# Camera quadcopter drone, 65 cm class

**Who and why**
- For hobby pilots who want a large, steady first camera drone, ready to fly, for use outdoors on dry days and in halls.

**Volume and maker**
- 30,000 a year.
- We have our own assembly lines and toolroom, with regular suppliers for machining, presswork, plastics, rubber, castings, springs, extrusions, electronics, printing and packaging.

**Must work with**
- Our 7.4 V, 2,000 mAh pack: 68 × 35 × 20 mm, 105 g.
- Our camera: body 64 wide × 44 high × 23 mm deep, lens 12 mm proud, 28 g, one four-core lead.
- Our 2.4 GHz handset.

**Size and mass**
- 600 to 750 mm over the blade tips, measured diagonally.
- Ready to fly within 700 × 700 × 220 mm.
- At most 800 g with our camera and pack.

**Flight**
- Hovers for at least 8 minutes with our camera.
- Also flies with a 90 g action camera instead of ours; its holder may be an accessory.
- Radio reach of 300 m in the open.
- The pilot can tell nose from tail at dusk.

**Camera**
- Set by hand anywhere from level to straight down, and stays there.
- No visible shake from the rotors.
- At least 10 mm clear of the floor.

**Knocks and handling**
- A light brush against a flat wall, from any side, must not reach the blades.
- Survives a level drop of 100 mm, and a touchdown at 1 m/s with as much sideways drift.
- Survives a 30 N knock on any rotor's end of the frame, and a 30 N push on the power control.
- The user changes the pack with one small screwdriver and removes nothing else of the craft but what covers the pack.

# The design

## What the brief asks of each rotor

I budget 630 g. The pieces add up to about 720 g, an estimate still to be weighed, so I size for that. The action camera adds 62 g, making about 780 g.

Camera, legs and main board lie ahead of the rotors' middle. The centre of mass is about 28 mm forward, or 34 mm with the action camera. Each front rotor then carries 0.78 × 9.81 × (156 + 34)/312/2 = 2.3 N in hover. For hard landings I take 15 g.

## Layout

| Choice | Taken | Rejected, and why |
|---|---|---|
| Propeller | 250 mm | 200 mm: hover power rises as 1/diameter, so 9.6 minutes falls to 7.7. 300 mm: with 20 mm between tips, the diagonal is 453 + 300 = 753 mm, over the limit |
| Arms | Two short front, two long rear, all rooted in the front half | Plain X: its roots meet where the pack lies, at the same height, so the two must be stacked and the body grows deeper |
| Drive | Brushed motor, 7:1 spur gear | Same motor direct: 5.6 mN m rated, 35 needed. Brushless direct saves the gears but needs four three-phase controllers; I accept brush wear |
| Camera | Hung on four rubber bellows | Rigid mount: passes the rotors' 55 to 67 Hz straight on |

The front arms point 10° forward of abeam. The rear arms trail 28° from the centre line. The main board lies among their roots and the pack behind it.

## Seven to one in a pod

A 12-tooth pinion drives an 84-tooth wheel, module 0.4, at 19.25 mm centres.

| Per rotor | Needed | Available |
|---|---|---|
| Hover, own camera, front | 0.031 N m | 0.035 rated (5.6 mN m × 7 × 0.9) |
| Hover, action camera, front | 0.035 N m | 0.035 rated |
| Full thrust, 3 N | 0.045 N m | 0.045 peak, at 4.75 A and 7.0 V |

The 3 mm shaft runs in two 683 ball bearings, 18.2 mm between centres. The upper one takes the lift. The shaft slides in the lower one, so the two never fight.

All four pods are alike. Opposite rotation comes from changing over the motor leads and from two hands of propeller.

## Arms that carry wires and light

Each arm is an 18 mm tube with a 1 mm wall. Smoked polycarbonate lets a light strip shine through: green in front, red behind. Motor leads share the bore and leave through a window in the root sleeve.

A 30 N knock on a rear pod gives 30 × 215 = 6,450 N mm at the first screw holes. Over 194 mm³ that is 33 MPa, before the holes' local rise.

The root sleeve's two screws are 10.5 mm apart, so one can see 30 × 253.5/10.5 = 724 N. I estimate that its 8.8 mm of thread holds about 740 N. A 1.2 mm aluminium plate ties all four sleeves together and reaches back to the battery bay's walls.

## Keeping the picture still

Four bellows of about 0.2 N/mm carry some 50 g. They sway at √(800/0.05)/2π = 20 Hz, and pass about 15% of a 55 Hz shake. Tilt is a screw pivot with two squeezed O-rings. They should hold about 0.1 N m; a 110 g camera and cradle, 30 mm from the pivot, needs 0.03.

## Landing gear and pack

Two raked struts with 2.4 mm walls stand on ribbed skids with foam feet. The belly hatch slides 4.5 mm home on its own six lugs. They carry the pack's 0.105 × 9.81 × 15 = 15 N; one M2 screw only secures the hatch.

## Pieces and processes

At 30,000 a year, moulds suit nearly every shape. They ask for even walls, mostly about 1.2 mm, draft, and few slides.

| Pieces | Material | Process |
|---|---|---|
| Chassis, hatch, cage, canopy, nose, button, sleeves, pod shells, propellers, caps, legs, camera mount | ABS | Injection moulding |
| Guards | PP, to bend and return | Injection moulding |
| Motor carriers | PA6-GF30, stiff between motor and bearing | Injection moulding |
| Main gears, spacers | Acetal | Injection moulding; gear bores finished by drilling |
| Pinions | Brass C360 | Turned, hobbed |
| Rotor shafts | Stainless steel 304 | Headed, rolled, cross-drilled |
| Hub collars | Zinc | Die casting |
| Arm tubes | PC | Extruded, sawn, drilled |
| Frame plate | Aluminium 5052-H32 | Stamped |
| Dampers; feet | Silicone; foam | Pressed in moulds |
| Main and switch boards, light strips | FR4 | Etched, reflowed |

Bought: motors, bearings, pack, camera, connectors, switch, cross pins, O-rings, clips, lock nuts, insert, foam pads, aerial and screws.

## Wiring

The pack feeds the main board through a polarised bullet connector on looped leads, long enough to bring it out of the hatch. Four MOSFETs switch the motors. The button cuts the controller's supply, and the gates then fall low. The camera lead drops through a port in the belly and hangs slack past the dampers. A 31 mm aerial stands up through the frame plate's window, under plastic.

## Assembly and service

1. Press on pinions and wheels. Build each drive on its carrier, then close the pod round drive and tube.
2. Pass the plugs through the sleeve's window before pushing the sleeve home.
3. Screw down the main board, drop in the arms and fit the frame plate.
4. Add cage, switch and canopy, then legs, camera mount, pack and hatch.
5. Fit guards and propellers last.

With the pod's lower shell off, a motor comes out with its pinion on. Its screws are reached through holes in the pod's top and the wheel.

## Check against the brief

| Target | Verdict |
|---|---|
| 600 to 750 mm diagonal | Met: 684 mm |
| 700 × 700 × 220 mm | Met: 582 × 603 × 190 mm |
| 800 g | About 720 g; to be weighed. Over my own 630 g budget |
| 8 minutes | 80% of 2 Ah at an estimated 10 A gives 9.6 minutes; to be tested |
| 90 g action camera | Missed as it stands: lift is only 1.28 times the weight, and front motors hover at their full rating. To be tested once the rotors have moved. Needs a deeper cradle, which the model still lacks |
| Our pack, camera and handset | Pack and camera have seats drawn to their sizes; their fit and the link to the handset are to be tested |
| 300 m radio | To be tested |
| Nose and tail at dusk | Green and red arms; to be tested |
| Tilt, level to straight down | Range met, 90° between stops; holding to be tested |
| No visible shake | To be tested |
| Camera 10 mm clear | Met: 16 mm |
| Wall brush, any side | Missed head-on: the front blade tips reach about 1 mm past their guards. Rims stand 19 mm outside the tips at the sides and tail, but the craft's lean and the guards' bending use up part of that; how much has to be worked out. They must reach round ahead of the front tips too; how far, with the nose dipped, and on what spokes has to be worked out |
| 100 mm drop | About 36 MPa in the struts, or 39 with the action camera, against 42 for ABS; to be tested once the camera has its catch |
| 1 m/s with drift | About 41 MPa with our camera, with almost no margin. Missed with the action camera: 41 × 780/720 = 44 MPa. The struts need a stronger section, to be worked out and then tested |
| 30 N knock | 724 N on a screw that holds about 740; this and the tube's stress at its holes are to be worked out again for the changed arms, front and rear, then tested |
| 30 N on the button | Ribbed cage under the switch; to be tested |
| Pack change | Met: one screw and the hatch |
| 30,000 a year | Processes chosen for it; not costed |

Weak spots, accepted except where I say what must change:

- The forward centre of mass limits balanced lift with the action camera to 6/0.61 = 9.8 N, 1.28 times the weight. That is too little to catch a gust safely: the rotors must move forward on the body until the weight lies midway, for 12/7.65 = 1.57 times. How far has to be worked out, and the arms change with it.
- Below 7.0 V under load, full thrust is no longer there. So the controller must watch the pack's voltage and land the craft by itself before lift runs short. Its firmware isn't part of this design yet; at what voltage has to be tested, and it may cost flying time.
- The guards bend far under a few newtons, and their rims lie some 25 mm below the blades. They fend off walls, not branches or a crash.
- In a 100 mm drop (1.4 m/s) our camera sinks about 11 mm on its dampers, out of 16 mm, while the legs flex too. The action camera sinks about 17 mm and may touch. A catch between the hanger plates must stop either camera short of the floor. At 15 g the legs flex by about 1.4²/(15 × 9.81) = 0.013 m, which leaves only 3 mm for its slack; if tests show that to be too little, the camera needs more clearance as well.
- The pods are vented and the gears unsealed, so grit can get in. Gear wear outdoors has to be tested before release; if it is too fast, the gears need a shroud.

Open points, none of them in the model that follows yet:

- Guard rims, the rotors' place, the struts' section and the low-pack landing with its voltage hold up release.
- So does the camera's catch, since the 100 mm drop is a target.

design.py (build123d, millimetres) builds the pieces and their assembly, and ends with product, the parts list, where each made piece names the folder of its shop programs. Its other words: bodies: what moves as one, the first standing still; joins: how the copies of a body hold; joints: a tree, each at 0 in the pose drawn; holds_by: the pair that keeps a setting, or hand, or load; stops: copies that meet at the end of a range; couples: gears, screws, belts and cables; cables: drawn only; order: each copy with the way it comes from, and how far; show: about six seconds of the product at work; yearly: how many are made in a year; spec: the ratings, loads, sizes and flows of such a product; drives: what moves each axis; tools: tool points with their payload; balances: it walks, flies, swims or balances. Part 1 of 3:

FILE: design.py
"""Camera quadcopter of the 65 cm class. x is forward, y is the craft's left, z is up."""

import functools
import math
from bisect import bisect
from itertools import accumulate

from build123d import *


# Layout
ARM_Z = 125  # the arms' axes above the floor
BELLY_Z = 110
FRONT_ROTOR, REAR_ROTOR = (156, 157), (-156, 144)  # on the left side
FRONT_SWEEP, REAR_SWEEP = 10, 28  # forward of abeam; out from the centre line
FRONT_REACH, REAR_REACH = 96, 210  # rotor axis to the mouth of the root sleeve
BLADE_ANGLES = (165, 20, 131, 52)  # front left, front right, rear right, rear left
WALL = 1.2  # mouldings
DRAFT = 1
BOSS_D, PILOT_D, CLEAR_D, WELL_D = 4.6, 1.6, 2.2, 4.4  # for 2 mm tapping screws
SMALL_PILOT_D, SMALL_CLEAR_D = 1.3, 2  # for 1.7 mm tapping screws
BIG_BOSS_D, BIG_PILOT_D, BIG_CLEAR_D = 6.4, 2.2, 2.8  # for 2.6 mm tapping screws

# Arm tubes and light strips
TUBE_D, TUBE_WALL, TUBE_SEAT = 18, 1, 20
TUBE_PLAY, TUBE_END_PLAY = 0.1, 0.4  # at the end of a sleeve's drafted bore
TUBE_GRIP, CRUSH_RIB_R = 0.04, 0.6  # a pod's shells close on the tube, and four crush ribs hold it in a sleeve
TUBE_NOTCH_D, TUBE_KEY_D = 3, 2.8  # notches in a tube's ends, and the keys in pod and sleeve that clock it
TUBE_SCREWS = (5.5, 14.5)  # from the mouth of a neck or sleeve, above and below
SOCKET_D, LIP_D, LIP_L = 21.6, 23.6, 1.4
PAD_W, PAD_TOP = 5, 12.6  # raised seat of the tube screws
PAD_SLOT_W, PAD_SLOT_L, PAD_SLOT_FLOOR = 1.8, 5.6, 11.2
SIDE_RIB_W, SIDE_RIB_OUT = 2.6, 11.8
STRIP_W, STRIP_T, STRIP_START = 8, 0.8, 34
STRIP_PADS = (15, 0.8)  # from the sleeve's mouth, and to each side
STRIP_EARS, STRIP_EAR_L = 15.6, 4  # across the ears that centre its free end in the tube, and their length

# Pod: origin on the rotor axis at the arm's height, x along the arm toward the body
POD_WALL = 1.1
NECK_END = 66
POD_ROWS = [  # x, half width, underside, top, fullness above and below
    (-25, 25, -11, 25, (4.2, 3.6)), (8, 24.4, -11, 25, (4, 3.5)), (16, 22.4, -11, 24.5, (3.4, 3.2)),
    (24, 19.2, -11, 21.4, (2.8, 2.8)), (32, 15.6, -11, 16, (2.4, 2.5)), (40, 12.6, -11, 12.3, (2.15, 2.2)),
    (48, 11.2, -10.9, 11.1, (2, 2)), (57, 10.8, -10.8, 10.8, (2, 2)), (NECK_END, 10.8, -10.8, 10.8, (2, 2))]
CUP_X, CUP_FOOT = 12, -26
CUP_ROWS = [(-2, 56, 33), (-9, 54, 31), (-14, 49.4, 27), (-19, 45.6, 24.4), (CUP_FOOT, 42, 22.6)]  # z, length, width
CUP_VENTS, CUP_VENT_Z, FLOOR_VENTS = (4.5, 12, 19.5), (-22, -14), (3, 12, 21)
GILLS = [(20.5, 15, 14.5), (25.5, 13.5, 12), (30.5, 11.5, 9.5)]  # x, top, how far in it is cut
WINDOW_W, WINDOW_SILL, WINDOW_R = 11, 12.5, 18.6
COLLAR_D, COLLAR_Z = 12, (23, 29)
KEY_HOLE_D = 4.3  # in the top and in the gear, over the motor's screws
GUARD_SCREWS = [(-18.8, 8.4), (-18.8, -8.4)]
CARRIER_SCREWS = [(-7.4, 9.3), (-7.4, -9.3)]
CARRIER_PEGS = [(17, 11.5), (17, -11.5)]
SHELL_PEGS, SHELL_PEG_D, SHELL_PEG_L = [(12, 20.8), (12, -20.8)], 1.8, 2.5  # they locate the two shells
STRIP_SCREW = (37.5, 0)
WELL_FLOOR = 1.5

# Rotor drive, in the pod's frame
MODULE, PINION_TEETH, WHEEL_TEETH, SHIFT, BACKLASH = 0.4, 12, 84, 0.3, 0.05
RATIO = WHEEL_TEETH / PINION_TEETH
MOTOR_X = MODULE * (PINION_TEETH + WHEEL_TEETH) / 2 + 0.05
MOTOR_D, MOTOR_FLATS, MOTOR_L, MOTOR_FACE = 20.4, 15.4, 27, 9
MOTOR_BOSS, MOTOR_SHAFT, MOTOR_SHAFT_L, MOTOR_HOLES, MOTOR_TABS = 6.1, 2.01, 8.6, 12.3, 7
MOTOR_SCREWS = [(MOTOR_X + side * MOTOR_HOLES / 2, 0) for side in (-1, 1)]
CARRIER_T, CARRIER_FOOT = 1.5, -1.5
PINION_L, PINION_BORE, PINION_LEAD_IN = 5, 2, 0.2
WHEEL_Z, WHEEL_BORE, WHEEL_LEAD_IN = (13.5, 16.5), 2.93, 3.5
BEARING_BORE, BEARING_D, BEARING_W, INNER_RING_D = 3, 7, 3, 4.3  # ball bearing 683
BALL_D, BALL_CIRCLE = 1.2, 5.1
LOWER_BEARING_Z, UPPER_BEARING_Z = 6.3, 24.5
SEAT_D, SEAT_LIP_D, BEARING_FLOAT = 6.96, 5.6, 0.3
SLIP = 0.12  # play of a moulded bore on the shaft
SHAFT_D, SHAFT_Z, KNURL_Z, THREAD_Z = 2.98, (5.6, 61), (12, 19), 54.6
SHAFT_COLLAR_Z = LOWER_BEARING_Z + BEARING_W + BEARING_FLOAT  # the shaft's collar stands clear of the lower bearing
WHEEL_FOOT = SHAFT_COLLAR_Z + 1
SPACER_D, SPACER_TOP = 7, 37
PIN_D, PIN_HOLE_D, PIN_L, PIN_Z = 1.2, 1.3, 8, 52.9

# Propeller and cap, in the pod's frame
STEM_D, STEM_Z, HUB_D, HUB_Z = 10, 29.6, 17, (41.5, 51)
BLADE_Z = sum(HUB_Z) / 2
BLADE = [  # radius, chord, twist, thickness, rise
    (6, 9, 28, 3.4, 0), (14, 14, 28, 2.9, 0), (26, 24, 25, 2.4, 0), (38, 28, 21.5, 2.2, 0.1),
    (55, 26.5, 18, 2, 0.5), (80, 22, 14.5, 1.8, 1.2), (105, 17, 12, 1.5, 2), (125, 13, 11, 1.3, 2.7)]
BLADE_LAND = 0.8  # blunt edges
HEX_AF, HEX_DEPTH, DRIVER_D, DRIVER_TOP, NUT_SEAT_D = 6.4, 4, 9.6, 54, 6.4
CAP_PROFILE = [(7.5, 51.3), (7.1, 55), (5.7, 59.3), (3.4, 63.2), (0, 65)]
CAP_FLUTES = 10
NUT_AF, NUT_H, NUT_Z = 5.5, 4, 56  # ISO 10511 M3

# Guard, in the pod's frame
GUARD_R, GUARD_SPREAD, GUARD_CORNER = 143, 53, 12
GUARD_T, GUARD_HUB, GUARD_HUB_W = 4.4, (16.5, 27), 44
GUARD_Z = -GUARD_T / 2 - 0.05
GUARD_RISE = [(0, GUARD_Z), (70, GUARD_Z), (90, 0.2), (105, 4), (119, 10.5), (131, 16.5), (140, 18), (170, 18)]  # radius, height
SPOKE, RIM = (3.6, GUARD_T), (3, 6.6)  # width, height

# Root sleeve: origin in its mouth, x toward the body
SLEEVE_L, SLEEVE_END = 29, 2.5
TONGUE_H, TONGUE_D, TONGUE_SCREWS = 13, 7, (33, 43.5)
FRONT_TONGUE_W, REAR_TONGUE_W = 9.5, 13.4  # at the first screw, for a knock of 30 N on the pod
SPIGOT_D, SPIGOT_H, SPIGOT_PLAY = 4.6, 3, 0.2  # the chassis' bosses reach into the tongue
WIRE_WINDOW = (17.5, 9)  # where it starts, width; the plugs pass it before the tube is home
FINGER_END, FINGER_T, FINGER_H = 73, 2, 9  # the rear sleeves reach along the chassis to this x

# Chassis
RIM_Z, FRONT_RIM_Z = 139, 131
TAIL_X, NOSE_X, BAY_Y, HIP_Y = -41.5, 148.5, 26.5, 40.8
CHASSIS_PLAN = [(TAIL_X, BAY_Y), (48.6, BAY_Y), (56.2, HIP_Y), (86, HIP_Y), (120, 39.8), (NOSE_X, 34.8)]
FLOOR_Z = BELLY_Z + WALL
HATCH_FRONT, HATCH_Y, HATCH_LEDGE, HATCH_SCREW, HATCH_TABS = 58, 21, 1.4, (-37, 0), (-16.3, 16.3)
HATCH_RIB_X, HATCH_RIB_H = (-19, 43), 6
HATCH_LUGS, LUG_L, LUG_Y, HATCH_SLIDE, HATCH_PIP = (-30, 10, 43), 4, (18.6, 23), 4.5, (6, 0)
TAB_W, TAB_L, DETENT_H = 6, 4, 0.45  # the front tabs click over ridges on the floor
INSERT_D, INSERT_L, INSERT_HOLE_D = 3, 4, 2.7  # heat-set M2 insert for the hatch's screw
FLOOR_RIB_T = 1.3
CAMERA_PORT = (103, 8, 14)  # x, length, width
BELLY_HOLE_D, MOUNT_PEGS, DRAINS = 2.2, [(103, -11.8), (91, 10)], [(70.3, 20.6), (70.3, -20.6)]
CANOPY_POST, POST_SHOULDER, POST_TOP, POST_D, CLIP_Z = (98, 38), 141, 148, 2.6, 145.6
CLIP_HOLE_D, TAIL_SCREW_Z = 1, 134
CLIP_WIRE, CLIP_BOW, CLIP_WRAP, CLIP_EYE, CLIP_RAMP = 0.8, 1.55, 84, 2.2, 40  # wire; radius and angle round the post; eye; slope of the mouth
FRAME_T, FRAME_CORNER, FRAME_HOLE_D = 1.2, 2, 2.9
FRAME_Z = ARM_Z + TONGUE_H / 2
BAY_BOSS_Y = 22.4  # the bosses along the battery bay's walls
BAY_SCREWS = [(34, y) for y in (-BAY_BOSS_Y, BAY_BOSS_Y)]
FRAME_LEG = [(51.7, 18), (38.5, 20), (30.7, 20), (30.7, 24.8), (38.5, 24.8), (50.8, 23)]  # it bridges a rear saddle and carries the battery bay
FRAME_OUTLINE = [*FRAME_LEG, (56.7, 34.2), (131, 34.2), (139.5, 32.6)]
FRAME_WINDOW = [(60, 18.5), (71.5, 20), (76, 28.5), (124, 28.5), (127.5, 24), (127.5, 15), (133, 13.5)]

# Battery, cage and power button
BATTERY, BATTERY_X, BATTERY_Z, BATTERY_PLAY = (68, 35, 20), 1.5, FLOOR_Z + 0.05, 0.6
FOAM_PAD, PAD_FITTED = (20, 12, 1.5), 1  # one on the battery, one behind the camera
CAGE_Z, CAGE_SCREWS = BATTERY_Z + BATTERY[2] + PAD_FITTED, [(x, y) for x in (-22, 26) for y in (-BAY_BOSS_Y, BAY_BOSS_Y)]
BUTTON_X, BUTTON_D, BUTTON_TOP = -2, 10, 164
SWITCH_Z, SWITCH_W, SWITCH_H, SWITCH_OUT, SWITCH_STEM, SWITCH_TRAVEL = 143, 8, 8, 12.5, (3, 2), 2.5
SWITCH_BOARD, SWITCH_SCREWS, SWITCH_PINS, SWITCH_PADS = (28, 18), [(-10, 0), (10, 0)], (2.54, 5), [(3.5, -6.5), (6.5, -6.5)]
PLUG_X, PLUG_D, PLUG_L = 48, 7, 13  # it lies across the bay; its poles' pitch, each half's length

# Main board: origin in its middle
BOARD_T, BOARD_X, BOARD_Z, BOARD = 1.6, 100, 119.5, (56, 54)
BOARD_SCREWS = [(x, y) for x in (-24, 24) for y in (-22, 22)]
MOTOR_SOCKETS = [(14, 21.5, 0), (14, -21.5, 180), (-14, -21.5, 180), (-14, 21.5, 0)]  # x, y, turn
LIGHT_SOCKETS = [(24.4, 12, 90), (24.4, -12, 90), (-24.4, -14, 90), (-24.4, 14, 90)]
SWITCH_SOCKET = (0, -23.5, 0)
VH, PH = (3.96, 8.5, 9, 1.7), (2, 4.5, 6, 0.75)  # JST series: pitch, depth, height, hole
BATTERY_PADS, AERIAL_PAD, BAROMETER = [(-23.5, 3.5), (-23.5, -3.5)], (25.5, 0), (0, 21.5)
LOOP_R = 8  # bends of the battery's leads
BATTERY_HOLE_D, WIRE_HOLE_D, BOARD_CORNER = 2.4, 0.9, 2

# Canopy and nose
SKIN, NOSE_GAP = 1.2, 0.15
SPINE_ROWS = [  # x, half width, underside, top, fullness, widest line
    (-25, 24, 125, 158.8, 2.6, 136), (15, 24.8, 120, 161.4, 2.5, 134), (42, 25, 116, 165, 2.5, 133), (70, 25, 112, 167.6, 2.5, 132), (95, 24.6, 108, 169.2, 2.45, 130),
    (112, 24.8, 105, 167.6, 2.4, 128), (126, 25, 103.5, 163.6, 2.3, 127), (137, 25, 103, 158.6, 2.3, 126), (170, 24.4, 103.5, 153.4, 2.3, 125)]
SPINE_ENDS = dict(start=(22, "cone"), end=(25, "dome"))
SHOULDER_ENDS, WING_ENDS = dict(start=(14, "drum"), end=(16, "dome"), count=32), dict(end=(9, "dome"))
SHOULDER_ROWS = [
    (-43.4, 35, 125, 150.4, 2.7, 136), (0, 35.8, 124, 154, 2.6, 134), (24, 35.4, 124, 157, 2.5, 133), (60, 35, 124, 158.4, 2.5, 133),
    (95, 33.4, 124, 156.4, 2.5, 133), (114, 32, 124, 153, 2.5, 133), (140, 30.6, 124, 150, 2.5, 133)]
WING_ROWS = [
    (14, 27, 120, 142, 2.5, 132), (25, 38, 120, 144.5, 2.5, 130), (36, 52, 118, 146.5, 2.4, 127), (47, 57.5, 118, 147, 2.3, 126),
    (60, 56.5, 118, 147, 2.4, 126), (75, 51, 120, 147, 2.8, 129), (90, 46.5, 124, 146.5, 3.2, 133), (104, 47, 124, 146.3, 3.2, 133),
    (116, 49, 124, 145.5, 3.1, 133), (134, 48, 124, 144.5, 3, 133)]
CHEEK_ROWS = [(0, 112, 154, 148.5, 3.2), (14, 113, 154, 148.3, 3.2), (26, 115, 153.6, 147.3, 3.2), (36, 118, 152.8, 144.8, 3),
              (45, 120, 153.2, 143.4, 2.9), (54, 121, 154.6, 142.6, 2.9)]  # y, rear, front, top, fullness
CHEEK_FOOT = 102
CANOPY_RIM = [(-70, 140.2), (-25, 140.2), (12, 137), (28, 136.5), (42, 130.5), (62, 130.5), (86, 136.5), (134, 136.5), (141, 111), (152, 107), (190, 107)]  # x, z
CHEEK_EDGE = [(52.5, 100), (48.5, 150)]  # y, z
CHEEK_RIM = [(20, 100), (24, 107.6), (31, 111.6), (43, 111.4), (52.5, 117), (80, 117), (80, 100)]  # y, z; the cheeks do not curl under
LAP_EDGE = [(112, 176), (142, 140)]  # x, z: where the spine ends under the nose
NOSE_RIM = [(108, 190), (112, 152.5), (136, 148.4), (141, 145), (147, 138), (150.5, 125), (151.5, 85)]  # x, z
TAIL_TAB = (9, 129.5)

# Legs: origin on the floor midway between the struts, drawn for the left side
LEG_X, LEG_SCREWS = 68, [(-4.2, 26.6), (4.2, 26.6), (0, 35.5)]  # the outer screw lies in the strut's hollow
LEG_SEAT, FLANGE_T, FLANGE_W, FLANGE_Y, FLANGE_CORNER = 1.2, 2.8, 20, (23.5, 41.5), 3
GUSSET_H = 16  # from the strut's sides to the flange
STRUT_W, STRUT_DEPTH, STRUT_TOP_Y = 15, 11.5, 29.5
STRUT_WALL, TEE_WEB = 2.4, 1.6  # the strut's wall, and two webs that carry its sides through the T joint to the skid
SKID_Y, SKID_Z, SKID_H, SKID_DEPTH, SKID_ENDS = 72, 12, 15, 12, (-45, 137)
SKID_CELLS, STRUT_CELLS, RIB_T = 8, 4, 0.95
TEE_W, TEE_SHOULDER, TEE_TOP, TEE_DEPTH, TEE_SCREWS = 34, 21, 30.5, 12, [(-8, 23), (8, 23)]
CLAMP_DEPTH, CLAMP_PEG = 7, 3
FOOT_H, FOOT_DEPTH, FOOT_L, FOOT_END, FOOT_SIDE, FOOT_GRIP = 24, 20, 21, 4, 3.5, 1.6
BARBS, BARB_H, BARB_L = (6, 12), 0.7, 3  # from each end of a skid, inside the feet

# Camera mount: origin on the floor under the middle of its plates
MOUNT_X, PIVOT_X, TILT_Z, TILT_RANGE, PIVOT_D = 92, -2, 74.5, 90, 3.1
PLATE_T, UPPER_PLATE_Z, LOWER_PLATE_Z = 1.5, 104.3, 89.5
MOUNT_SCREWS = [(x, y) for x in (-37, 37) for y in (-23.5, 23.5)]
DAMPERS = [(x, y) for x in (-27.5, 27.5) for y in (-19, 19)]
DAMPER_D, DAMPER_NECK, DAMPER_HEAD, DAMPER_WALL, DAMPER_FOLDS = 8.6, 6.2, 8.2, 0.6, 4  # 0.2 N/mm each, so that the camera sways at 20 Hz
DAMPER_H = UPPER_PLATE_Z - LOWER_PLATE_Z - PLATE_T
PLINTH_L, PLINTH_W = 14, 26  # between the upper plate and the belly
HOOD_W, HOOD_L, HOOD_TOP, HANGER_W = 16, 38, 101.6, 20
COVER_T, COVER_SCREWS = 1.8, [(-5.4, 93.5), (5.4, 93.5)]  # on the hood's left end; x, z
COVER_Y = HOOD_L / 2 - COVER_T
EAR_Y, EAR_TOP, EAR_WALL, FRICTION_RING, RING_FLOOR = (10.6, 20), 84, 1.9, (7, 1.5), 9.5
CAMERA, CAMERA_Z = (23, 64, 44), 44
CRADLE_WALL, CRADLE_PLAY = 1.6, 0.15
CRADLE_BACK, CRADLE_FRONT = -CAMERA[0] / 2 - PAD_FITTED, CAMERA[0] / 2 + CRADLE_WALL
CRADLE_W, CRADLE_H = 68, 48
CRADLE_SCREWS = [(-30, CAMERA_Z + 25.6), (30, CAMERA_Z + 25.6), (0, CAMERA_Z - 25.6)]  # y, z
LENS_Y, LENS_Z, LENS_D, LENS_OUT = 15, 45.5, 22.5, 12

POD_PLACES = [
    Location((FRONT_ROTOR[0], FRONT_ROTOR[1], ARM_Z), (0, 0, -90 - FRONT_SWEEP)),
    Location((FRONT_ROTOR[0], -FRONT_ROTOR[1], ARM_Z), (0, 0, 90 + FRONT_SWEEP)),
    Location((REAR_ROTOR[0], -REAR_ROTOR[1], ARM_Z), (0, 0, REAR_SWEEP)),
    Location((REAR_ROTOR[0], REAR_ROTOR[1], ARM_Z), (0, 0, -REAR_SWEEP))]
REACHES = (FRONT_REACH, FRONT_REACH, REAR_REACH, REAR_REACH)
SLEEVE_PLACES = [place * Pos(reach, 0, 0) for place, reach in zip(POD_PLACES, REACHES)]
ROTOR_PLACES = [Location(place.position, (0, 0, angle)) for place, angle in zip(POD_PLACES, BLADE_ANGLES)]
LEG_PLACES = [Location((LEG_X, 0, 0), (0, 0, turn)) for turn in (0, 180)]
TUBE_START = NECK_END - TUBE_SEAT


def at(place, *point):
    """A point of a piece, in the product's frame."""
    return tuple(round(v, 3) for v in (place * Pos(*point)).position)


def toward(place, *way):
    """A direction of a piece, in the product's frame."""
    return tuple(round(v, 5) for v in (place * Pos(*way)).position - place.position)


def both_sides(points):
    """A closed outline, or a pattern, from its half on the +y side."""
    return [*points, *((x, -y) for x, y in reversed(points))]


def slope(degrees):
    return math.tan(math.radians(degrees))


FRAME_SCREWS = [at(place, x, 0, 0)[:2] for place in SLEEVE_PLACES for x in TONGUE_SCREWS]
LEG_PILOTS = [at(place, x, y, 0)[:2] for place in LEG_PLACES for x, y in LEG_SCREWS]


# Sculpted bodies, lofted through rows of (x, y0, y1, z0, z1, fullness, widest line)

def section(x, y0, y1, z0, z1, n, mid, lean_rate, side):
    """A superellipse across x whose halves lean in from the widest line by the draft."""
    y, half, edges = (y0 + y1) / 2, (y1 - y0) / 2, []
    for high, power in zip((z1 - mid, z0 - mid), n):
        lean = min(lean_rate * abs(high), 0.6 * half)
        turns = [k * math.pi / 400 for k in range(401)]
        rise = [abs(math.sin(t)) ** (2 / power) if 0 < k < 400 else 0 for k, t in enumerate(turns)]
        fine = [Vector(x, y + (half - lean * r) * math.copysign(abs(math.cos(t)) ** (2 / power), math.cos(t)), mid + high * r) for t, r in zip(turns, rise)]
        run = [0, *accumulate((b - a).length for a, b in zip(fine, fine[1:]))]
        spots = [(bisect(run, s := run[-1] * k / 12) - 1, s) for k in range(1, 12)]
        points = [fine[0], *(fine[i] + (fine[i + 1] - fine[i]) * ((s - run[i]) / (run[i + 1] - run[i])) for i, s in spots), fine[-1]]
        ways = [Vector(0, -lean, way * high).normalized() * (run[-1] / 12) for way in (1, -1)]
        edges.append(Edge.make_spline(points, ways, parameters=list(range(13)), scale=False))
    return Wire([edges[side < 0], Edge.make_line((x, y0, mid), (x, y1, mid))] if side else edges)


def rounded(row, depth, how):
    """Rows that close an end over a depth, as a "dome", or as an upright "drum" or "cone" with round shoulders."""
    x, y0, y1, z0, z1, n, mid = row
    y, out = (y0 + y1) / 2, []
    for f in (0.12, 0.2, 0.3, 0.4, 0.5, 0.6, 0.7, 0.8, 0.87, 0.93, 0.97, 0.99, 1):
        tall, full = (f, n) if how == "dome" else (1 - (1 - f) ** {"drum": 2.3, "cone": 1.8}[how], tuple(2.2 + (p - 2.2) * f * f for p in n))
        out.append((x + depth * (1 - math.sqrt(1 - f * f)), y + (y0 - y) * f, y + (y1 - y) * f, mid + (z0 - mid) * tall, mid + (z1 - mid) * tall, full, mid))
    return out


def even(rows, count):
    """Rows at even steps, on curves that pass through the given ones and never overshoot them."""
    flat = [(*r[:5], *r[5], r[6]) for r in rows]
    steps = [math.hypot(b[0] - a[0], max(abs(v - u) for u, v in zip(a[1:5], b[1:5]))) for a, b in zip(flat, flat[1:])]
    rates = [[(v - u) / h for u, v in zip(a, b)] for a, b, h in zip(flat, flat[1:], steps)]
    slopes = [rates[0], *([2 * p * q / (p + q) if p * q > 0 else 0 for p, q in zip(a, b)] for a, b in zip(rates, rates[1:])), rates[-1]]
    out = []
    for i in range(count):
        s, k = i * sum(steps) / (count - 1), 0
        while k < len(steps) - 1 and s > steps[k]:
            s, k = s - steps[k], k + 1
        t, h = s / steps[k], steps[k]
        r = [(1 + 2 * t) * (1 - t) ** 2 * a + t * (1 - t) ** 2 * h * p + t * t * (3 - 2 * t) * b + t * t * (t - 1) * h * q
             for a, b, p, q in zip(flat[k], flat[k + 1], slopes[k], slopes[k + 1])]
        out.append((*r[:5], (r[5], r[6]), r[7]))
    return out


def body(rows, wall=0.0, start=None, end=None, side=0, count=22, draft=1.5, cone=0, on=Plane.XY):
    """A smooth solid through the rows, or the room a wall inside it. start and end are (depth, how) of a closed end;
    side 1 or -1 keeps only what lies above or below the widest line, and a room then reaches 1 past it. With cone, full sections lean in further."""
    rows = [(*r[:5], r[5] if isinstance(r[5], tuple) else (r[5], r[5]), r[6]) for r in rows]
    near = lambda k: (rows[max(k - 1, 0)], rows[min(k + 1, len(rows) - 1)])
    rate = lambda k, i: (near(k)[1][i] - near(k)[0][i]) / (near(k)[1][0] - near(k)[0][0])
    rows = [(r[0], *(r[i] + wall * math.hypot(1, rate(k, i)) * (1 if i % 2 else -1) for i in range(1, 5)), *r[5:]) for k, r in enumerate(rows)]
    for way, how in ((1, start), (-1, end)):
        first, *rest = rows[::way]
        first = (first[0] + way * (wall if how else -bool(wall)), *first[1:])
        rows = ((rounded(first, way * (how[0] - wall), how[1]) if how else [first]) + rest)[::way]
    rows = [(*r[:6], r[6] - side * bool(wall)) for r in even(rows, count)]
    steep = [min(math.hypot(1, max(abs(rate(k, 1)), abs(rate(k, 2)))), 4) for k in range(len(rows))]
    return Solid.make_loft([on * section(*r, slope(draft + cone * (r[5][0] - 2)) * s, side) for r, s in zip(rows, steep)])


# Features that many mouldings share

def pins(spots, d, root, tip, draft=0.0, on=Plane.XY):
    """Bosses or holes square to a plane, d across at their tip and wider by the draft at their root."""
    way, high = on.z_dir * (1 if tip > root else -1), abs(tip - root)
    planes = [Plane(on.from_local_coords((x, y, root)), z_dir=way) for x, y in spots]
    return [Solid.make_cone(d / 2 + high * slope(draft), d / 2, high, p) if draft else Solid.make_cylinder(d / 2, high, p) for p in planes]


def holes(spots, d, mouth, floor, on=Plane.XY):
    """Cored holes, d across at their mouth and narrower by the draft at their floor."""
    return pins(spots, d - 2 * abs(floor - mouth) * slope(0.6), mouth, floor, 0.6, on)


def bar(a, b, wide, root, tip, draft=0.6, on=Plane.XY, round_ends=False):
    """A rib from a to b, as wide as given at its tip and thicker by the draft at its root."""
    a, b, grow = Vector(a), Vector(b), abs(tip - root) * slope(draft)
    with BuildPart() as rib:
        for level, more in ((root, 2 * grow), (tip, 0)):
            with BuildSketch(on.offset(level)), Locations(Location((a + b) / 2, math.degrees(math.atan2(b.Y - a.Y, b.X - a.X)))):
                if round_ends:
                    SlotCenterToCenter((b - a).length, wide + more)
                else:
                    Rectangle((b - a).length + more, wide + more)
        loft(ruled=True)
    return rib.part


def prism(outline, on, start, end, taper=0, corner=0):
    """A polygon on a plane, drawn out square to it from start to end, where it is smaller by the taper."""
    with BuildPart() as piece:
        with BuildSketch(on.offset(start)) as shape:
            turn = sum(a[0] * b[1] - a[1] * b[0] for a, b in zip(outline, [*outline[1:], outline[0]]))
            Polygon(*(outline if turn > 0 else outline[::-1]), align=None)
            if corner:
                fillet(shape.vertices(), corner)
        face = shape.sketch.face()
        extrude(face if (face.normal_at().dot(on.z_dir) > 0) == (end > start) else -face, abs(end - start), taper=taper)
    return piece.part


def box(u0, u1, v0, v1):
    return [(u0, v0), (u1, v0), (u1, v1), (u0, v1)]


def turned(profile, axis=Axis.Z):
    """A solid of revolution from (radius, place along the axis) corners."""
    with BuildPart() as piece:
        with BuildSketch(Plane.XZ):
            Polygon(*(profile if axis == Axis.Z else [(x, r) for r, x in profile]), align=None)
        revolve(axis=axis)
    return piece.part


SIDE = Plane((0, 0, 0), x_dir=(1, 0, 0), z_dir=(0, -1, 0))  # sketches in x and z; depths count toward -y


# Pods

@functools.cache
def pod_skin(side, wall=0.0):
    return body([(x, -w, w, z0, z1, n, 0) for x, w, z0, z1, n in POD_ROWS], wall, start=(POD_ROWS[0][1], "cone"), side=side, count=24, cone=2)


@functools.cache
def pod_cup(wall=0.0):
    """The oval cup that the motor hangs in, or the room a wall inside it."""
    with BuildPart() as cup:
        for z, long, wide in CUP_ROWS:
            with BuildSketch(Plane.XY.offset(z + wall * (z == CUP_FOOT))), Locations((CUP_X, 0)):
                SlotOverall(long - 2.3 * wall, wide - 2.2 * wall)
        loft()
        fillet(cup.edges().group_by(Axis.Z)[0], 2 - wall)
    return cup.part


def pod_room(side, wall=POD_WALL):
    """The hollow of a pod shell, up to the shoulder that the tube stops on."""
    shoulder = TUBE_START - 2.4 + POD_WALL - wall
    return pod_skin(side, wall) & prism([(-40, -side * 5), (shoulder + 0.2, -side * 5), (shoulder - 1.2, side * 30), (-40, side * 30)], SIDE, -40, 40)


def neck_trim(side):
    """Lip, side ribs and screw pad on one half of a pod's neck."""
    with BuildPart() as trim:
        add(turned([(8.5, NECK_END - LIP_L - 2), (LIP_D / 2, NECK_END - LIP_L), (LIP_D / 2, NECK_END - 0.1), (8.5, NECK_END + 0.1)], Axis.X))
        add(prism(box(36, NECK_END - 1, -SIDE_RIB_OUT, SIDE_RIB_OUT), Plane.XY, 0, side * SIDE_RIB_W / 2, 10))
        add(bar((NECK_END - TUBE_SCREWS[0], 0), (NECK_END - TUBE_SCREWS[1], 0), PAD_W, side * 9.6, side * PAD_TOP, 3, round_ends=True))
        split(bisect_by=Plane.XY, keep=Keep.TOP if side > 0 else Keep.BOTTOM)
    return trim.part


def neck_bore():
    seat, way = (TUBE_D - TUBE_GRIP) / 2, TUBE_D / 2 - TUBE_WALL
    return turned([(0, TUBE_START - 4), (way, TUBE_START - 4), (way, TUBE_START - 0.1), (seat, TUBE_START), (seat, NECK_END - 0.5), (seat + 0.9, NECK_END + 0.4), (0, NECK_END + 0.4)], Axis.X)


def pad_holes(places, side):
    """Pilots for two tube screws, and the slot between them. The pad carries their thread, and their ends pin the thin tube."""
    middle, half = sum(places) / 2, (PAD_SLOT_L - PAD_SLOT_W) / 2
    return [*holes([(x, 0) for x in places], SMALL_PILOT_D + 0.1, side * (PAD_TOP + 0.1), side * 7),
            bar((middle - half, 0), (middle + half, 0), PAD_SLOT_W, side * 14, side * PAD_SLOT_FLOOR, DRAFT, round_ends=True)]


def neck_holes(side):
    return pad_holes([NECK_END - x for x in TUBE_SCREWS], side)


def tube_key(start, back, side):
    """A round nose at a seat's shoulder, which enters a notch of the tube."""
    return bar((start, 0), (back, 0), TUBE_KEY_D, side * (TUBE_D / 2 + 0.5), side * (TUBE_D / 2 - TUBE_WALL + 0.15), round_ends=True)


def peg_bosses(side, wide):
    return [bar((x, y), (x, 1.2 * y), wide, side * 24, 0, 0.5, round_ends=True) for x, y in SHELL_PEGS]


def pod_windows():
    """Three windows that show the gear, cut straight down."""
    cutter = prism(box(WINDOW_R - 1, 34, -WINDOW_W / 2 - 1, WINDOW_W / 2 + 1), Plane.XY, WINDOW_SILL + 19, WINDOW_SILL, 3)
    return [Rot(0, 0, turn) * cutter for turn in (90, 180, 270)]


def pod_gills(side):
    return [bar((x + 1.5, top - 8), (x - 1, top), 1.5, -side * 45, -side * deep, 0.5, SIDE, round_ends=True) for x, top, deep in GILLS]


def cup_vents(side):
    low, high = CUP_VENT_Z
    return [prism([(x - 2.6, low), (x + 1, low), (x + 2.6, high), (x - 1, high)], SIDE, -side * 45, -side * 8.5, 0.5) for x in CUP_VENTS]


def key_holes():
    return pins(MOTOR_SCREWS, KEY_HOLE_D, 40, 14, 0.6)


def make_pod_top():
    with BuildPart() as bosses:
        add(pins([STRIP_SCREW], BOSS_D, 16, 0, 0.6))
        add(pins(CARRIER_PEGS, BOSS_D - 0.2, 26, MOTOR_FACE + CARRIER_T, 0.6) + peg_bosses(1, SHELL_PEG_D + 1.9))
        for x, y in GUARD_SCREWS:
            add(bar((x, y), (1.3 * x, 1.3 * y), BOSS_D - 0.4, 22, 0, round_ends=True))
        add(pod_skin(1, POD_WALL / 2), mode=Mode.INTERSECT)
    with BuildPart() as shell:
        add(pod_skin(1))
        add(neck_trim(1))
        add(pod_room(1), mode=Mode.SUBTRACT)
        add(bosses.part)
        add(turned([(0, COLLAR_Z[0]), (COLLAR_D / 2 - 0.1, COLLAR_Z[0]), (COLLAR_D / 2, COLLAR_Z[0] + 1.4), (COLLAR_D / 2 - 0.15, COLLAR_Z[1] - 0.4),
                    (COLLAR_D / 2 - 0.5, COLLAR_Z[1]), (0, COLLAR_Z[1])]))
        top = UPPER_BEARING_Z + BEARING_W  # seat of a 683 bearing; its lip takes the lift
        add(turned([(0, 22), (SEAT_D / 2 + 0.4, 22), (SEAT_D / 2 + 0.3, COLLAR_Z[0]), (SEAT_D / 2, UPPER_BEARING_Z), (SEAT_D / 2, top),
                    (SEAT_LIP_D / 2, top), (SEAT_LIP_D / 2, 30), (0, 30)]), mode=Mode.SUBTRACT)
        add(neck_bore(), mode=Mode.SUBTRACT)
        add(tube_key(TUBE_START, TUBE_START - 0.5, 1))
        add(holes(SHELL_PEGS, SHELL_PEG_D + 0.15, 0, 6), mode=Mode.SUBTRACT)
        add(pod_windows() + pod_gills(1) + pod_gills(-1) + key_holes() + neck_holes(1), mode=Mode.SUBTRACT)
        add(holes(GUARD_SCREWS + [STRIP_SCREW], PILOT_D, -1, 8) + holes(CARRIER_PEGS, 2.24, 9, 18), mode=Mode.SUBTRACT)
    return shell.part


POD_WELLS = [(GUARD_SCREWS, -GUARD_T - 0.1), (CARRIER_SCREWS, CARRIER_FOOT), ([STRIP_SCREW], -STRIP_T)]  # places, top


def pod_wells():
    return [well for spots, top in POD_WELLS for well in pins(spots, WELL_D, -40, top - WELL_FLOOR, 0.6)]


def floor_vents():
    return [prism(box(x - 2.6, x + 2.6, -5, 5), Plane.XY, CUP_FOOT - 3, CUP_FOOT + 2, 0, 0.6 if x == CUP_X else 2.2) for x in FLOOR_VENTS]


def guard_slot():
    return prism(box(-45, -11.6, -30, 30), Plane.XY, 3, -GUARD_T - 0.1, 4)


def make_pod_bottom():
    with BuildPart() as bosses:
        for spots, top in POD_WELLS:
            add(pins(spots, WELL_D + 2.2, -24, top, 0.6))
        add(peg_bosses(-1, SHELL_PEG_D + 0.2))
        add(pod_skin(-1, POD_WALL / 2) + pod_cup(POD_WALL / 2), mode=Mode.INTERSECT)
    with BuildPart() as shell:
        add(pod_skin(-1))
        add(pod_cup())
        add(neck_trim(-1))
        add(pod_room(-1), mode=Mode.SUBTRACT)
        add(pod_cup(POD_WALL), mode=Mode.SUBTRACT)
        add(guard_slot(), mode=Mode.SUBTRACT)
        add(bosses.part)
        add(neck_bore(), mode=Mode.SUBTRACT)
        add([tube_key(TUBE_START, TUBE_START - 0.5, -1), *pins(SHELL_PEGS, SHELL_PEG_D - 0.2, 0, SHELL_PEG_L, 2.5)])
        add(pod_wells() + floor_vents() + cup_vents(1) + cup_vents(-1) + neck_holes(-1), mode=Mode.SUBTRACT)
        add(pins(GUARD_SCREWS + CARRIER_SCREWS + [STRIP_SCREW], CLEAR_D, -8, 1), mode=Mode.SUBTRACT)
    return shell.part


def make_motor_carrier():
    top, seat = MOTOR_FACE + CARRIER_T, LOWER_BEARING_Z
    with BuildPart() as carrier:
        add(prism(both_sides([(-10.4, 12.2), (-4, 12.2), (2, 10), (10, 10), (14, 14.4), (20, 14.4), (24, 9.8), (30, 6)]), Plane.XY, MOTOR_FACE, top, corner=2))
        add(pins([(0, 0)], BEARING_D + 3.4, MOTOR_FACE, seat - 1.4, DRAFT))
        add(pins(CARRIER_SCREWS, BOSS_D, MOTOR_FACE, CARRIER_FOOT, 0.6))
        for x, y in CARRIER_SCREWS:
            side = math.copysign(MOTOR_FLATS / 2 + 0.9, y)
            add(bar((x + 1, side), (MOTOR_X + 4, side), 1.2, MOTOR_FACE, MOTOR_FACE - 5))  # these cradle the motor's flats
        add(pins(CARRIER_PEGS, 2, top, top + 3))
        add(turned([(0, 0), (SEAT_LIP_D / 2, 0), (SEAT_LIP_D / 2, seat), (SEAT_D / 2, seat), (SEAT_D / 2, LOWER_BEARING_Z + BEARING_W),
                    (SEAT_D / 2 + 0.4, top), (0, top)]), mode=Mode.SUBTRACT)  # seat of a 683 bearing, which is pressed down to its lip
        add(pins([(MOTOR_X, 0)], PINION_BORE + 5.2, top, MOTOR_FACE + 1) + pins([(MOTOR_X, 0)], MOTOR_BOSS + 0.15, top, MOTOR_FACE), mode=Mode.SUBTRACT)  # the pinion passes
        add(pins(MOTOR_SCREWS, CLEAR_D, top, MOTOR_FACE) + holes(CARRIER_SCREWS, PILOT_D, CARRIER_FOOT, MOTOR_FACE - 2), mode=Mode.SUBTRACT)
    return carrier.part


def gear_outline(teeth, shift):
    """Involute teeth of 20 degrees, with one on +x."""
    pitch, pressure = MODULE * teeth / 2, math.radians(20)
    base, tip, root = pitch * math.cos(pressure), pitch + MODULE * (1 + shift), pitch + MODULE * (shift - 1.25)
    involute = lambda a: math.tan(a) - a
    thick = MODULE * (math.pi / 2 + 2 * shift * math.tan(pressure)) - BACKLASH
    half = lambda r: thick / (2 * pitch) + involute(pressure) - involute(math.acos(min(base / r, 1)))
    low = max(base, root)
    with BuildSketch() as outline:
        with BuildLine():
            for k in range(teeth):
                spot = lambda r, side, k=k: Vector(r, 0).rotate(Axis.Z, math.degrees(2 * math.pi * k / teeth + side * half(r)))
                for side in (-1, 1):
                    ThreePointArc(spot(low, side), spot((low + tip) / 2, side), spot(tip, side))
                    if root < low:
                        Line(spot(root, side), spot(low, side))
                RadiusArc(spot(tip, -1), spot(tip, 1), -tip)
                RadiusArc(spot(root, 1), spot(root, -1, k + 1), -root)
        make_face()
    return outline.sketch


def gear_moulding():
    low, high = WHEEL_Z
    foot, top, web, end = WHEEL_FOOT, UPPER_BEARING_Z, 1.2, INNER_RING_D / 2 + 0.2
    with BuildPart() as gear:
        extrude(Pos(0, 0, low) * gear_outline(WHEEL_TEETH, -SHIFT), high - low, dir=(0, 0, 1))
        add(pins([(0, 0)], MODULE * WHEEL_TEETH - 5, high, low + web, 2), mode=Mode.SUBTRACT)
        with PolarLocations(MOTOR_SCREWS[0][0], 6):
            Cylinder(KEY_HOLE_D / 2, 40, mode=Mode.SUBTRACT)  # the motor's inner screw and its driver pass here
        add(turned([(0, foot), (end, foot), (3.1, foot + 0.8), (3.2, low), (3.2, low + web), (3, top - 0.6), (end, top), (0, top)]))
        add(holes([(0, 0)], WHEEL_BORE - 0.3, top, foot), mode=Mode.SUBTRACT)
    return gear.part


def make_main_gear():
    foot, top, bore = WHEEL_FOOT, UPPER_BEARING_Z, WHEEL_BORE / 2
    with BuildPart() as gear:
        add(gear_moulding())
        add(turned([(0, foot), (WHEEL_LEAD_IN / 2, foot), (bore, foot + WHEEL_LEAD_IN / 2 - bore), (bore, top), (0, top)]), mode=Mode.SUBTRACT)  # tight on the shaft's knurl
    return gear.part


def make_pinion():
    with BuildPart() as pinion:
        extrude(gear_outline(PINION_TEETH, SHIFT), PINION_L, dir=(0, 0, 1))
        Cylinder(PINION_BORE / 2, 3 * PINION_L, mode=Mode.SUBTRACT)
        chamfer(pinion.faces().sort_by(Axis.Z)[-1].inner_wires()[0].edges(), PINION_LEAD_IN)
    return pinion.part


def shaft_outline():
    """From its foot up: the journal of the lower bearing, the collar that the gear stands on, and the shank."""
    low, radius, collar = SHAFT_Z[0], SHAFT_D / 2, INNER_RING_D / 2
    return [(0, low), (radius - 0.3, low), (radius, low + 0.3), (radius, SHAFT_COLLAR_Z), (collar, SHAFT_COLLAR_Z), (collar, WHEEL_FOOT), (radius, WHEEL_FOOT)]


def make_rotor_shaft():
    """One bearing comes on from each end, so that neither passes the knurl."""
    high = SHAFT_Z[1]
    with BuildPart() as shaft:
        add(turned([*shaft_outline(), (SHAFT_D / 2, THREAD_Z), (1.5, THREAD_Z), (1.5, high - 0.3), (1.2, high), (0, high)]))  # an M3 end
        add(pins([(0, PIN_Z)], PIN_HOLE_D, -3, 3, on=SIDE), mode=Mode.SUBTRACT)
    return shaft.part


def make_spacer():
    foot, bore = UPPER_BEARING_Z + BEARING_W, (SHAFT_D + SLIP) / 2
    with BuildPart() as spacer:
        add(turned([(bore, foot), (INNER_RING_D / 2 + 0.3, foot), (INNER_RING_D / 2 + 0.35, STEM_Z), (SPACER_D / 2, STEM_Z), (SPACER_D / 2 - 0.1, SPACER_TOP - 0.4),
                    (SPACER_D / 2 - 0.5, SPACER_TOP), (bore, SPACER_TOP)]))
    return spacer.part


# Propellers

def blade_edges(radius, chord, twist, rise, hand):
    """The middles of the leading and the trailing edge of a blade section."""
    reach = Vector(0, hand * math.cos(math.radians(twist)), math.sin(math.radians(twist))) * chord
    middle = Vector(radius, 0, BLADE_Z + rise)
    return middle + reach * 0.45, middle - reach * 0.55


def blade(hand):
    """One blade along +x, flat below and cambered above. Hand 1 lifts when it turns anticlockwise."""
    sections, land = [], Vector(0, 0, BLADE_LAND / 2)
    for radius, chord, twist, thick, rise in BLADE:
        lead, trail = blade_edges(radius, chord, twist, rise, hand)
        back = [lead + (trail - lead) * t + land + Vector(0, 0, (thick - BLADE_LAND) * h) for t, h in ((0, 0), (0.15, 0.7), (0.38, 1), (0.7, 0.65), (1, 0))]
        corners = [trail + land, trail - land, lead - land, lead + land]
        sections.append(Wire([Edge.make_spline(back, parameters=[0, 0.15, 0.38, 0.7, 1]), *(Edge.make_line(a, b) for a, b in zip(corners, corners[1:]))]))
    return Solid.make_loft(sections)


def hexagon(flats):
    return [tuple(Vector(flats / math.sqrt(3), 0).rotate(Axis.Z, 60 * k))[:2] for k in range(6)]


def propeller(hand):
    low, high = HUB_Z
    with BuildPart() as prop:
        add(turned([(0, STEM_Z), (STEM_D / 2 - 0.2, STEM_Z), (STEM_D / 2, low), (HUB_D / 2 - 0.8, low), (HUB_D / 2 - 0.1, low + 0.7), (HUB_D / 2, BLADE_Z),
                    (HUB_D / 2 - 0.1, high - 0.7), (HUB_D / 2 - 0.8, high), (0, high)]))
        with PolarLocations(0, 2):
            add(blade(hand))
        add(turned([(STEM_D / 2, high), (STEM_D / 2 + 0.15, low + 2), (HUB_D / 2 - 1.85, low + 2), (HUB_D / 2 - 1.7, high)]), mode=Mode.SUBTRACT)  # cored hub
        bore = (SHAFT_D + SLIP) / 2
        add(turned([(0, STEM_Z), (SPACER_D / 2 + 0.2, STEM_Z), (SPACER_D / 2 + 0.08, SPACER_TOP), (bore + 0.07, SPACER_TOP), (bore, low + 1),
                    (bore + 0.1, high), (0, high)]), mode=Mode.SUBTRACT)
        add(prism(hexagon(HEX_AF + 0.25), Plane.XY, high, high - HEX_DEPTH - 0.3, 0.6), mode=Mode.SUBTRACT)
    return prop.part


def make_propeller_a():
    return propeller(-1)


def make_propeller_b():
    return propeller(1)


def make_hub_collar():
    """Its hexagon drives the hub, its slot takes the cross pin, and the lock nut bears on its top."""
    seat = HUB_Z[1]
    with BuildPart() as collar:
        add(pins([(0, 0)], DRIVER_D - 0.2, seat, DRIVER_TOP, 2) + pins([(0, 0)], NUT_SEAT_D, DRIVER_TOP, NUT_Z, 2))
        add(prism(hexagon(HEX_AF), Plane.XY, seat, seat - HEX_DEPTH, 0.6))
        add(pins([(0, 0)], SHAFT_D + SLIP, NUT_Z, seat - HEX_DEPTH, 0.6), mode=Mode.SUBTRACT)
        add(bar((0, -6), (0, 6), PIN_HOLE_D + 0.1, NUT_Z, PIN_Z - PIN_D / 2 - 0.5, 1), mode=Mode.SUBTRACT)  # deep enough for the stack's tolerances
    return collar.part


def make_propeller_cap():
    """The lock nut is glued into its hexagon, and its skirt keeps the cross pin in."""
    (foot_r, foot), tip = CAP_PROFILE[0], CAP_PROFILE[-1][1]
    with BuildPart() as cap:
        with BuildSketch(Plane.XZ):
            with BuildLine():
                Spline(*CAP_PROFILE, tangents=[(-0.05, 1), (-1, 0.1)])
                Polyline((0, tip), (0, tip - 2.6), (1.7, tip - 2.6), (1.8, NUT_Z + 0.3), (5.1, NUT_Z + 0.3), (5.7, foot), (foot_r, foot))
            make_face()
        revolve(axis=Axis.Z)
        add(prism(hexagon(NUT_AF + 0.2), Plane.XY, NUT_Z, NUT_Z + NUT_H, 0.6), mode=Mode.SUBTRACT)
        with PolarLocations(foot_r + 0.35, CAP_FLUTES):
            add(pins([(0, 0)], 1.9, tip, foot - 0.5, 1), mode=Mode.SUBTRACT)
    return cap.part


# Guards

@functools.cache
def guard_rise():
    """Height of the guard's middle surface against the distance from the rotor."""
    rows = even([(r, z, 0, 0, 0, (2, 2), 0) for r, z in GUARD_RISE], 30)
    return Edge.make_spline([(r[0], 0, r[1]) for r in rows])


def guard_height(radius):
    points = guard_profile()
    k = bisect([p.X for p in points], radius)
    a, b = points[k - 1], points[k]
    return a.Z + (b.Z - a.Z) * (radius - a.X) / (b.X - a.X)


@functools.cache
def guard_profile():
    return guard_rise().positions([k / 300 for k in range(301)])


def guard_rod(stations):
    """A rod of rounded section through (place in plan, heading, width, height), on the guard's middle surface."""
    sections = []
    for spot, heading, wide, high in stations:
        across = heading.normalized().rotate(Axis.Z, 90)
        centre = spot + Vector(0, 0, guard_height(spot.length))
        ring = [(0, -1), (0.79, -0.79), (1, 0), (0.79, 0.79), (0, 1), (-0.79, 0.79), (-1, 0), (-0.79, -0.79)]
        points = [centre + across * (u * wide / 2) + Vector(0, 0, v * high / 2) for u, v in ring]
        sections.append(Wire([Edge.make_spline(points, periodic=True, parameters=list(range(9)))]))
    return Solid.make_loft(sections)


def guard_loop():
    """From one side spoke round the corner, along the rim and back."""
    ray = lambda angle: Vector(-1, 0).rotate(Axis.Z, angle)
    turn_at = math.sqrt((GUARD_R - GUARD_CORNER) ** 2 - GUARD_CORNER ** 2)
    short = math.degrees(math.atan2(GUARD_CORNER, turn_at))
    spoke, rim_end = ray(GUARD_SPREAD), GUARD_SPREAD - short
    pivot = ray(rim_end) * (GUARD_R - GUARD_CORNER)
    root = GUARD_HUB[0] + 6.5
    half = [(spoke * (root + (turn_at - root) * k / 14), spoke, SPOKE[0], SPOKE[1] - 0.3 * (k < 2) + 1.2 * max(k - 8, 0) / 6) for k in range(15)]
    for k in range(1, 5):
        out, part = ray(GUARD_SPREAD + 90 - (90 + short) * k / 4), k / 4
        half.append((pivot + out * GUARD_CORNER, out.rotate(Axis.Z, -90), SPOKE[0] + (RIM[0] - SPOKE[0]) * part, SPOKE[1] + 1.2 + (RIM[1] - SPOKE[1] - 1.2) * part))
    half += [(ray(rim_end * k / 14) * GUARD_R, ray(rim_end * k / 14 - 90), *RIM) for k in range(13, -1, -1)]
    other = [(Vector(p.X, -p.Y), Vector(-h.X, h.Y), wide, high) for p, h, wide, high in reversed(half[:-1])]
    return guard_rod(half + other)


def make_guard():
    inner, outer = GUARD_HUB
    radii = [outer - 3 + (GUARD_R - outer + 3) * k / 24 for k in range(25)]
    with BuildPart() as guard:
        with BuildSketch(Plane.XY.offset(GUARD_Z)):
            Circle(outer)
            Circle(inner, mode=Mode.SUBTRACT)
            Polygon((-13, -GUARD_HUB_W / 2), (-13, GUARD_HUB_W / 2), (-40, GUARD_HUB_W / 2), (-40, -GUARD_HUB_W / 2), align=None, mode=Mode.INTERSECT)
        extrude(amount=GUARD_T / 2, both=True)
        add(guard_loop())
        add(guard_rod([(Vector(-r, 0), Vector(-1, 0), SPOKE[0] + 7 * (max(r - 128, 0) / 15) ** 2 + 6 * (max(48 - r, 0) / 24) ** 2, SPOKE[1] - 0.3) for r in radii]))
        add(pins(GUARD_SCREWS, CLEAR_D, -5, 1), mode=Mode.SUBTRACT)
    return guard.part


# Arms

def tube_length(reach):
    return reach + TUBE_SEAT - TUBE_START


def tube_holes(reach):
    return [x for screw in TUBE_SCREWS for x in (TUBE_SEAT - screw, tube_length(reach) - TUBE_SEAT + screw)]

def tube(reach):
    with BuildPart() as piece:
        with BuildSketch(Plane.YZ):
            Circle(TUBE_D / 2)
            Circle(TUBE_D / 2 - TUBE_WALL, mode=Mode.SUBTRACT)
        extrude(amount=tube_length(reach))
        with Locations([(x, 0, 0) for x in tube_holes(reach)]):
            Cylinder(SMALL_PILOT_D / 2, 2 * TUBE_D, mode=Mode.SUBTRACT)
        with Locations((0, 0, 0), (tube_length(reach), 0, 0)):
            Cylinder(TUBE_NOTCH_D / 2, 2 * TUBE_D, mode=Mode.SUBTRACT)
    return piece.part


def make_front_tube():
    return tube(FRONT_REACH)


def make_rear_tube():
    return tube(REAR_REACH)


def strip_outline(reach):
    """It ends just inside the tube, in two ears whose slopes lead it into the bore."""
    end, half, ear = reach + TUBE_SEAT - 1 - STRIP_START, STRIP_W / 2, STRIP_EARS / 2
    return both_sides([(0, half), (end - 3 * STRIP_EAR_L, half), (end - 2 * STRIP_EAR_L, ear), (end - STRIP_EAR_L, ear), (end, half)])


def light_strip(reach):
    with BuildPart() as strip:
        add(prism(strip_outline(reach), Plane.XY, 0, STRIP_T))
        add(pins([(STRIP_SCREW[0] - STRIP_START, 0)], CLEAR_D, 0, STRIP_T), mode=Mode.SUBTRACT)
    return strip.part


def make_front_light_strip():
    return light_strip(FRONT_REACH)


def make_rear_light_strip():
    return light_strip(REAR_REACH)


def sleeve_bore(wide):
    """The tube's seat, the wire room behind it, and a pocket that cores the root of a tongue so wide."""
    seat, way, floor = (TUBE_D + TUBE_PLAY) / 2, TUBE_D / 2 - TUBE_WALL, SLEEVE_L - SLEEVE_END
    shoulder, half = TUBE_SEAT + TUBE_END_PLAY, wide / 2 - 1.4
    with BuildPart() as bore:
        add(turned([(0, 0), (seat + 0.6, 0), (seat + 0.18, 0.5), (seat, shoulder), (way + 0.1, shoulder), (way, floor), (0, floor)], Axis.X))
        add(prism(box(-half, half, -1.8, 1.8), Plane.YZ, floor, TONGUE_SCREWS[0] - BIG_CLEAR_D / 2 - WALL, 2, 0.8))
    return bore.part


def crush_ribs():
    """They have no draft, and a pointed start that leads the tube in."""
    end = TUBE_SEAT + TUBE_END_PLAY + 0.2
    rib = turned([(0, 0.4), (CRUSH_RIB_R, 2.4), (CRUSH_RIB_R, end), (0, end)], Axis.X)
    return [Rot(45 + 90 * k, 0, 0) * Pos(0, 0, (TUBE_D - TUBE_GRIP) / 2 + CRUSH_RIB_R) * rib for k in range(4)]


def wire_window():
    start, wide = WIRE_WINDOW
    return prism(box(start - 0.6, SLEEVE_L + 2, -wide / 2 - 0.6, wide / 2 + 0.6), Plane.XY, TONGUE_H / 2 + 12, TONGUE_H / 2, 3)


def sleeve(wide, finger=0):
    """wide: its tongue at the first screw; finger: 1 or -1 for the side on which a rear sleeve reaches along the chassis."""
    first, second = TONGUE_SCREWS
    tongue = both_sides([(SLEEVE_L - 1, wide / 2 + 0.4), (first, wide / 2 + 0.1), (second + 1.4, TONGUE_D / 2), (second + TONGUE_D / 2, 1.4)])
    with BuildPart() as piece:
        add(turned([(0, 0), (LIP_D / 2, 0), (LIP_D / 2, LIP_L), (SOCKET_D / 2, LIP_L + 0.8), (SOCKET_D / 2, SLEEVE_L - 0.3), (0, SLEEVE_L)], Axis.X))
        for side in (1, -1):
            add(prism(box(1, 16, -SIDE_RIB_OUT, SIDE_RIB_OUT), Plane.XY, 0, side * SIDE_RIB_W / 2, 10))
            add(bar((TUBE_SCREWS[0], 0), (TUBE_SCREWS[1], 0), PAD_W, side * 9.6, side * PAD_TOP, 3, round_ends=True))
            add(prism(tongue, Plane.XY, 0, side * TONGUE_H / 2, DRAFT))
            if finger:
                place = SLEEVE_PLACES[2 if finger < 0 else 3].inverse()
                ends = [at(place, x, finger * (HIP_Y + 0.1 + FINGER_T / 2), 0)[:2] for x in (53, FINGER_END)]
                add(bar(*ends, FINGER_T - 0.2, 0, side * FINGER_H / 2, DRAFT))
        add([sleeve_bore(wide), wire_window()], mode=Mode.SUBTRACT)
        add([tube_key(TUBE_SEAT, TUBE_SEAT + 1, -1), *crush_ribs()])
        for side in (1, -1):
            add(pad_holes(TUBE_SCREWS, side), mode=Mode.SUBTRACT)
            add(pins([(x, 0) for x in TONGUE_SCREWS], BIG_CLEAR_D, side * TONGUE_H / 2, 0, 0.6), mode=Mode.SUBTRACT)
            add(pins([((first + second) / 2, 0)], wide / 5 + 0.5, side * TONGUE_H / 2, 0, 0.6), mode=Mode.SUBTRACT)  # cores the tongue
        add(holes([(x, 0) for x in TONGUE_SCREWS], SPIGOT_D + SPIGOT_PLAY, -TONGUE_H / 2, SPIGOT_H + SPIGOT_PLAY - TONGUE_H / 2), mode=Mode.SUBTRACT)
    return piece.part


def make_front_sleeve():
    return sleeve(FRONT_TONGUE_W)


def make_left_rear_sleeve():
    return sleeve(REAR_TONGUE_W, 1)


def make_right_rear_sleeve():
    return sleeve(REAR_TONGUE_W, -1)


# Body

@functools.cache
def tub(wall=0.0):
    """The chassis' outside, or the room a wall inside it."""
    with BuildPart() as piece:
        with BuildSketch(Plane.XY.offset(RIM_Z)) as plan:
            Polygon(*both_sides(CHASSIS_PLAN)[::-1], align=None)
            if wall:
                offset(amount=-wall, kind=Kind.INTERSECTION)
            fillet(plan.vertices().group_by(Axis.X)[0], 5.5 - wall)
            fillet(plan.vertices().group_by(Axis.X)[-1], 2.5 - wall)
        extrude(-plan.sketch.face(), RIM_Z - BELLY_Z - wall, taper=DRAFT)
    return piece.part


def cradle_cut(radius, high, start, end, lean=3):
    """A round-bottomed notch along x, open toward +z."""
    edge = Vector(radius, 0).rotate(Axis.Z, -lean)
    wide = edge.X + (high - edge.Y) * slope(lean)
    with BuildPart() as notch:
        with BuildSketch(Plane.YZ.offset(start)):
            with BuildLine():
                ThreePointArc((-edge.X, edge.Y), (0, -radius), (edge.X, edge.Y))
                Polyline((edge.X, edge.Y), (wide, high), (-wide, high), (-edge.X, edge.Y))
            make_face()
        extrude(amount=end - start, dir=(1, 0, 0))
    return notch.part


def chassis_notches():
    """The saddles that the sleeves lie in, and the low rim under the canopy's cheeks."""
    saddle = cradle_cut(SOCKET_D / 2 + 0.1, RIM_Z - ARM_Z, 17.5, SLEEVE_L + 0.3)
    return [place * saddle for place in SLEEVE_PLACES] + [prism([(110, RIM_Z), (122, FRONT_RIM_Z), (153, FRONT_RIM_Z), (154, RIM_Z)], SIDE, -44, 44)]


def belly_openings():
    """The hatch's recess with the way through it for the battery, the notches that its lugs enter by, the camera's port and four small holes."""
    x, long, wide = CAMERA_PORT
    return [prism(box(TAIL_X - 3, HATCH_FRONT, -HATCH_Y, HATCH_Y), Plane.XY, BELLY_Z - 1, FLOOR_Z + 0.05),
            prism(box(HATCH_SCREW[0] + 3.4, HATCH_FRONT, HATCH_LEDGE - HATCH_Y, HATCH_Y - HATCH_LEDGE), Plane.XY, FLOOR_Z, FLOOR_Z + 1.4),
            prism(box(x - long / 2, x + long / 2, -wide / 2, wide / 2), Plane.XY, BELLY_Z - 1, FLOOR_Z),
            *lug_ways(HATCH_SLIDE, BELLY_Z - 1, FLOOR_Z), *pins(MOUNT_PEGS + DRAINS, BELLY_HOLE_D, BELLY_Z - 1, FLOOR_Z)]


def lug_ways(back, low, high):
    """Room for the hatch's lugs, from where they enter to so far behind their seats."""
    inner, outer = LUG_Y
    return [prism(box(x - HATCH_SLIDE - LUG_L / 2 - 0.3, x - back + LUG_L / 2 + 0.3, side * (inner - 0.3), side * (outer + 0.3)), Plane.XY, low, high)
            for x in HATCH_LUGS for side in (1, -1)]


def leg_seats():
    return [prism(box(LEG_X - FLANGE_W / 2 - 0.15, LEG_X + FLANGE_W / 2 + 0.15, side * (FLANGE_Y[0] - 0.15), side * 50), Plane.XY, BELLY_Z - 1, BELLY_Z + LEG_SEAT,
                  corner=FLANGE_CORNER) for side in (1, -1)]


def tail_hole():
    return holes([(0, TAIL_SCREW_Z)], PILOT_D, TAIL_X - 2, TAIL_X + 5.5, Plane.YZ)


def belly_pilots():
    """Pilot holes for the legs, the camera mount and the hatch, all from below."""
    return [*holes(LEG_PILOTS, PILOT_D, BELLY_Z + LEG_SEAT, BELLY_Z + 7.2), *holes([(MOUNT_X + x, y) for x, y in MOUNT_SCREWS], PILOT_D, UPPER_PLATE_Z, FLOOR_Z + 1.3),
            *pins([HATCH_SCREW], INSERT_HOLE_D, BELLY_Z, FLOOR_Z + INSERT_L + 1, 0.5)]


def floor_ribs(top):
    """They tie the arms' bosses to each other, across the floor and to the walls."""
    front, front_inner, *_, rear, rear_inner = FRAME_SCREWS
    left = [(front, front_inner), (front, (NOSE_X, front[1])), (front, (front[0] - 14, HIP_Y)), (rear, rear_inner), (rear_inner, (LEG_X, HIP_Y))]
    right = [[(x, -y) for x, y in run] for run in left]
    return [bar(*run, FLOOR_RIB_T, FLOOR_Z, top) for run in (*left, *right, both_sides([front_inner]), both_sides([rear_inner]))]
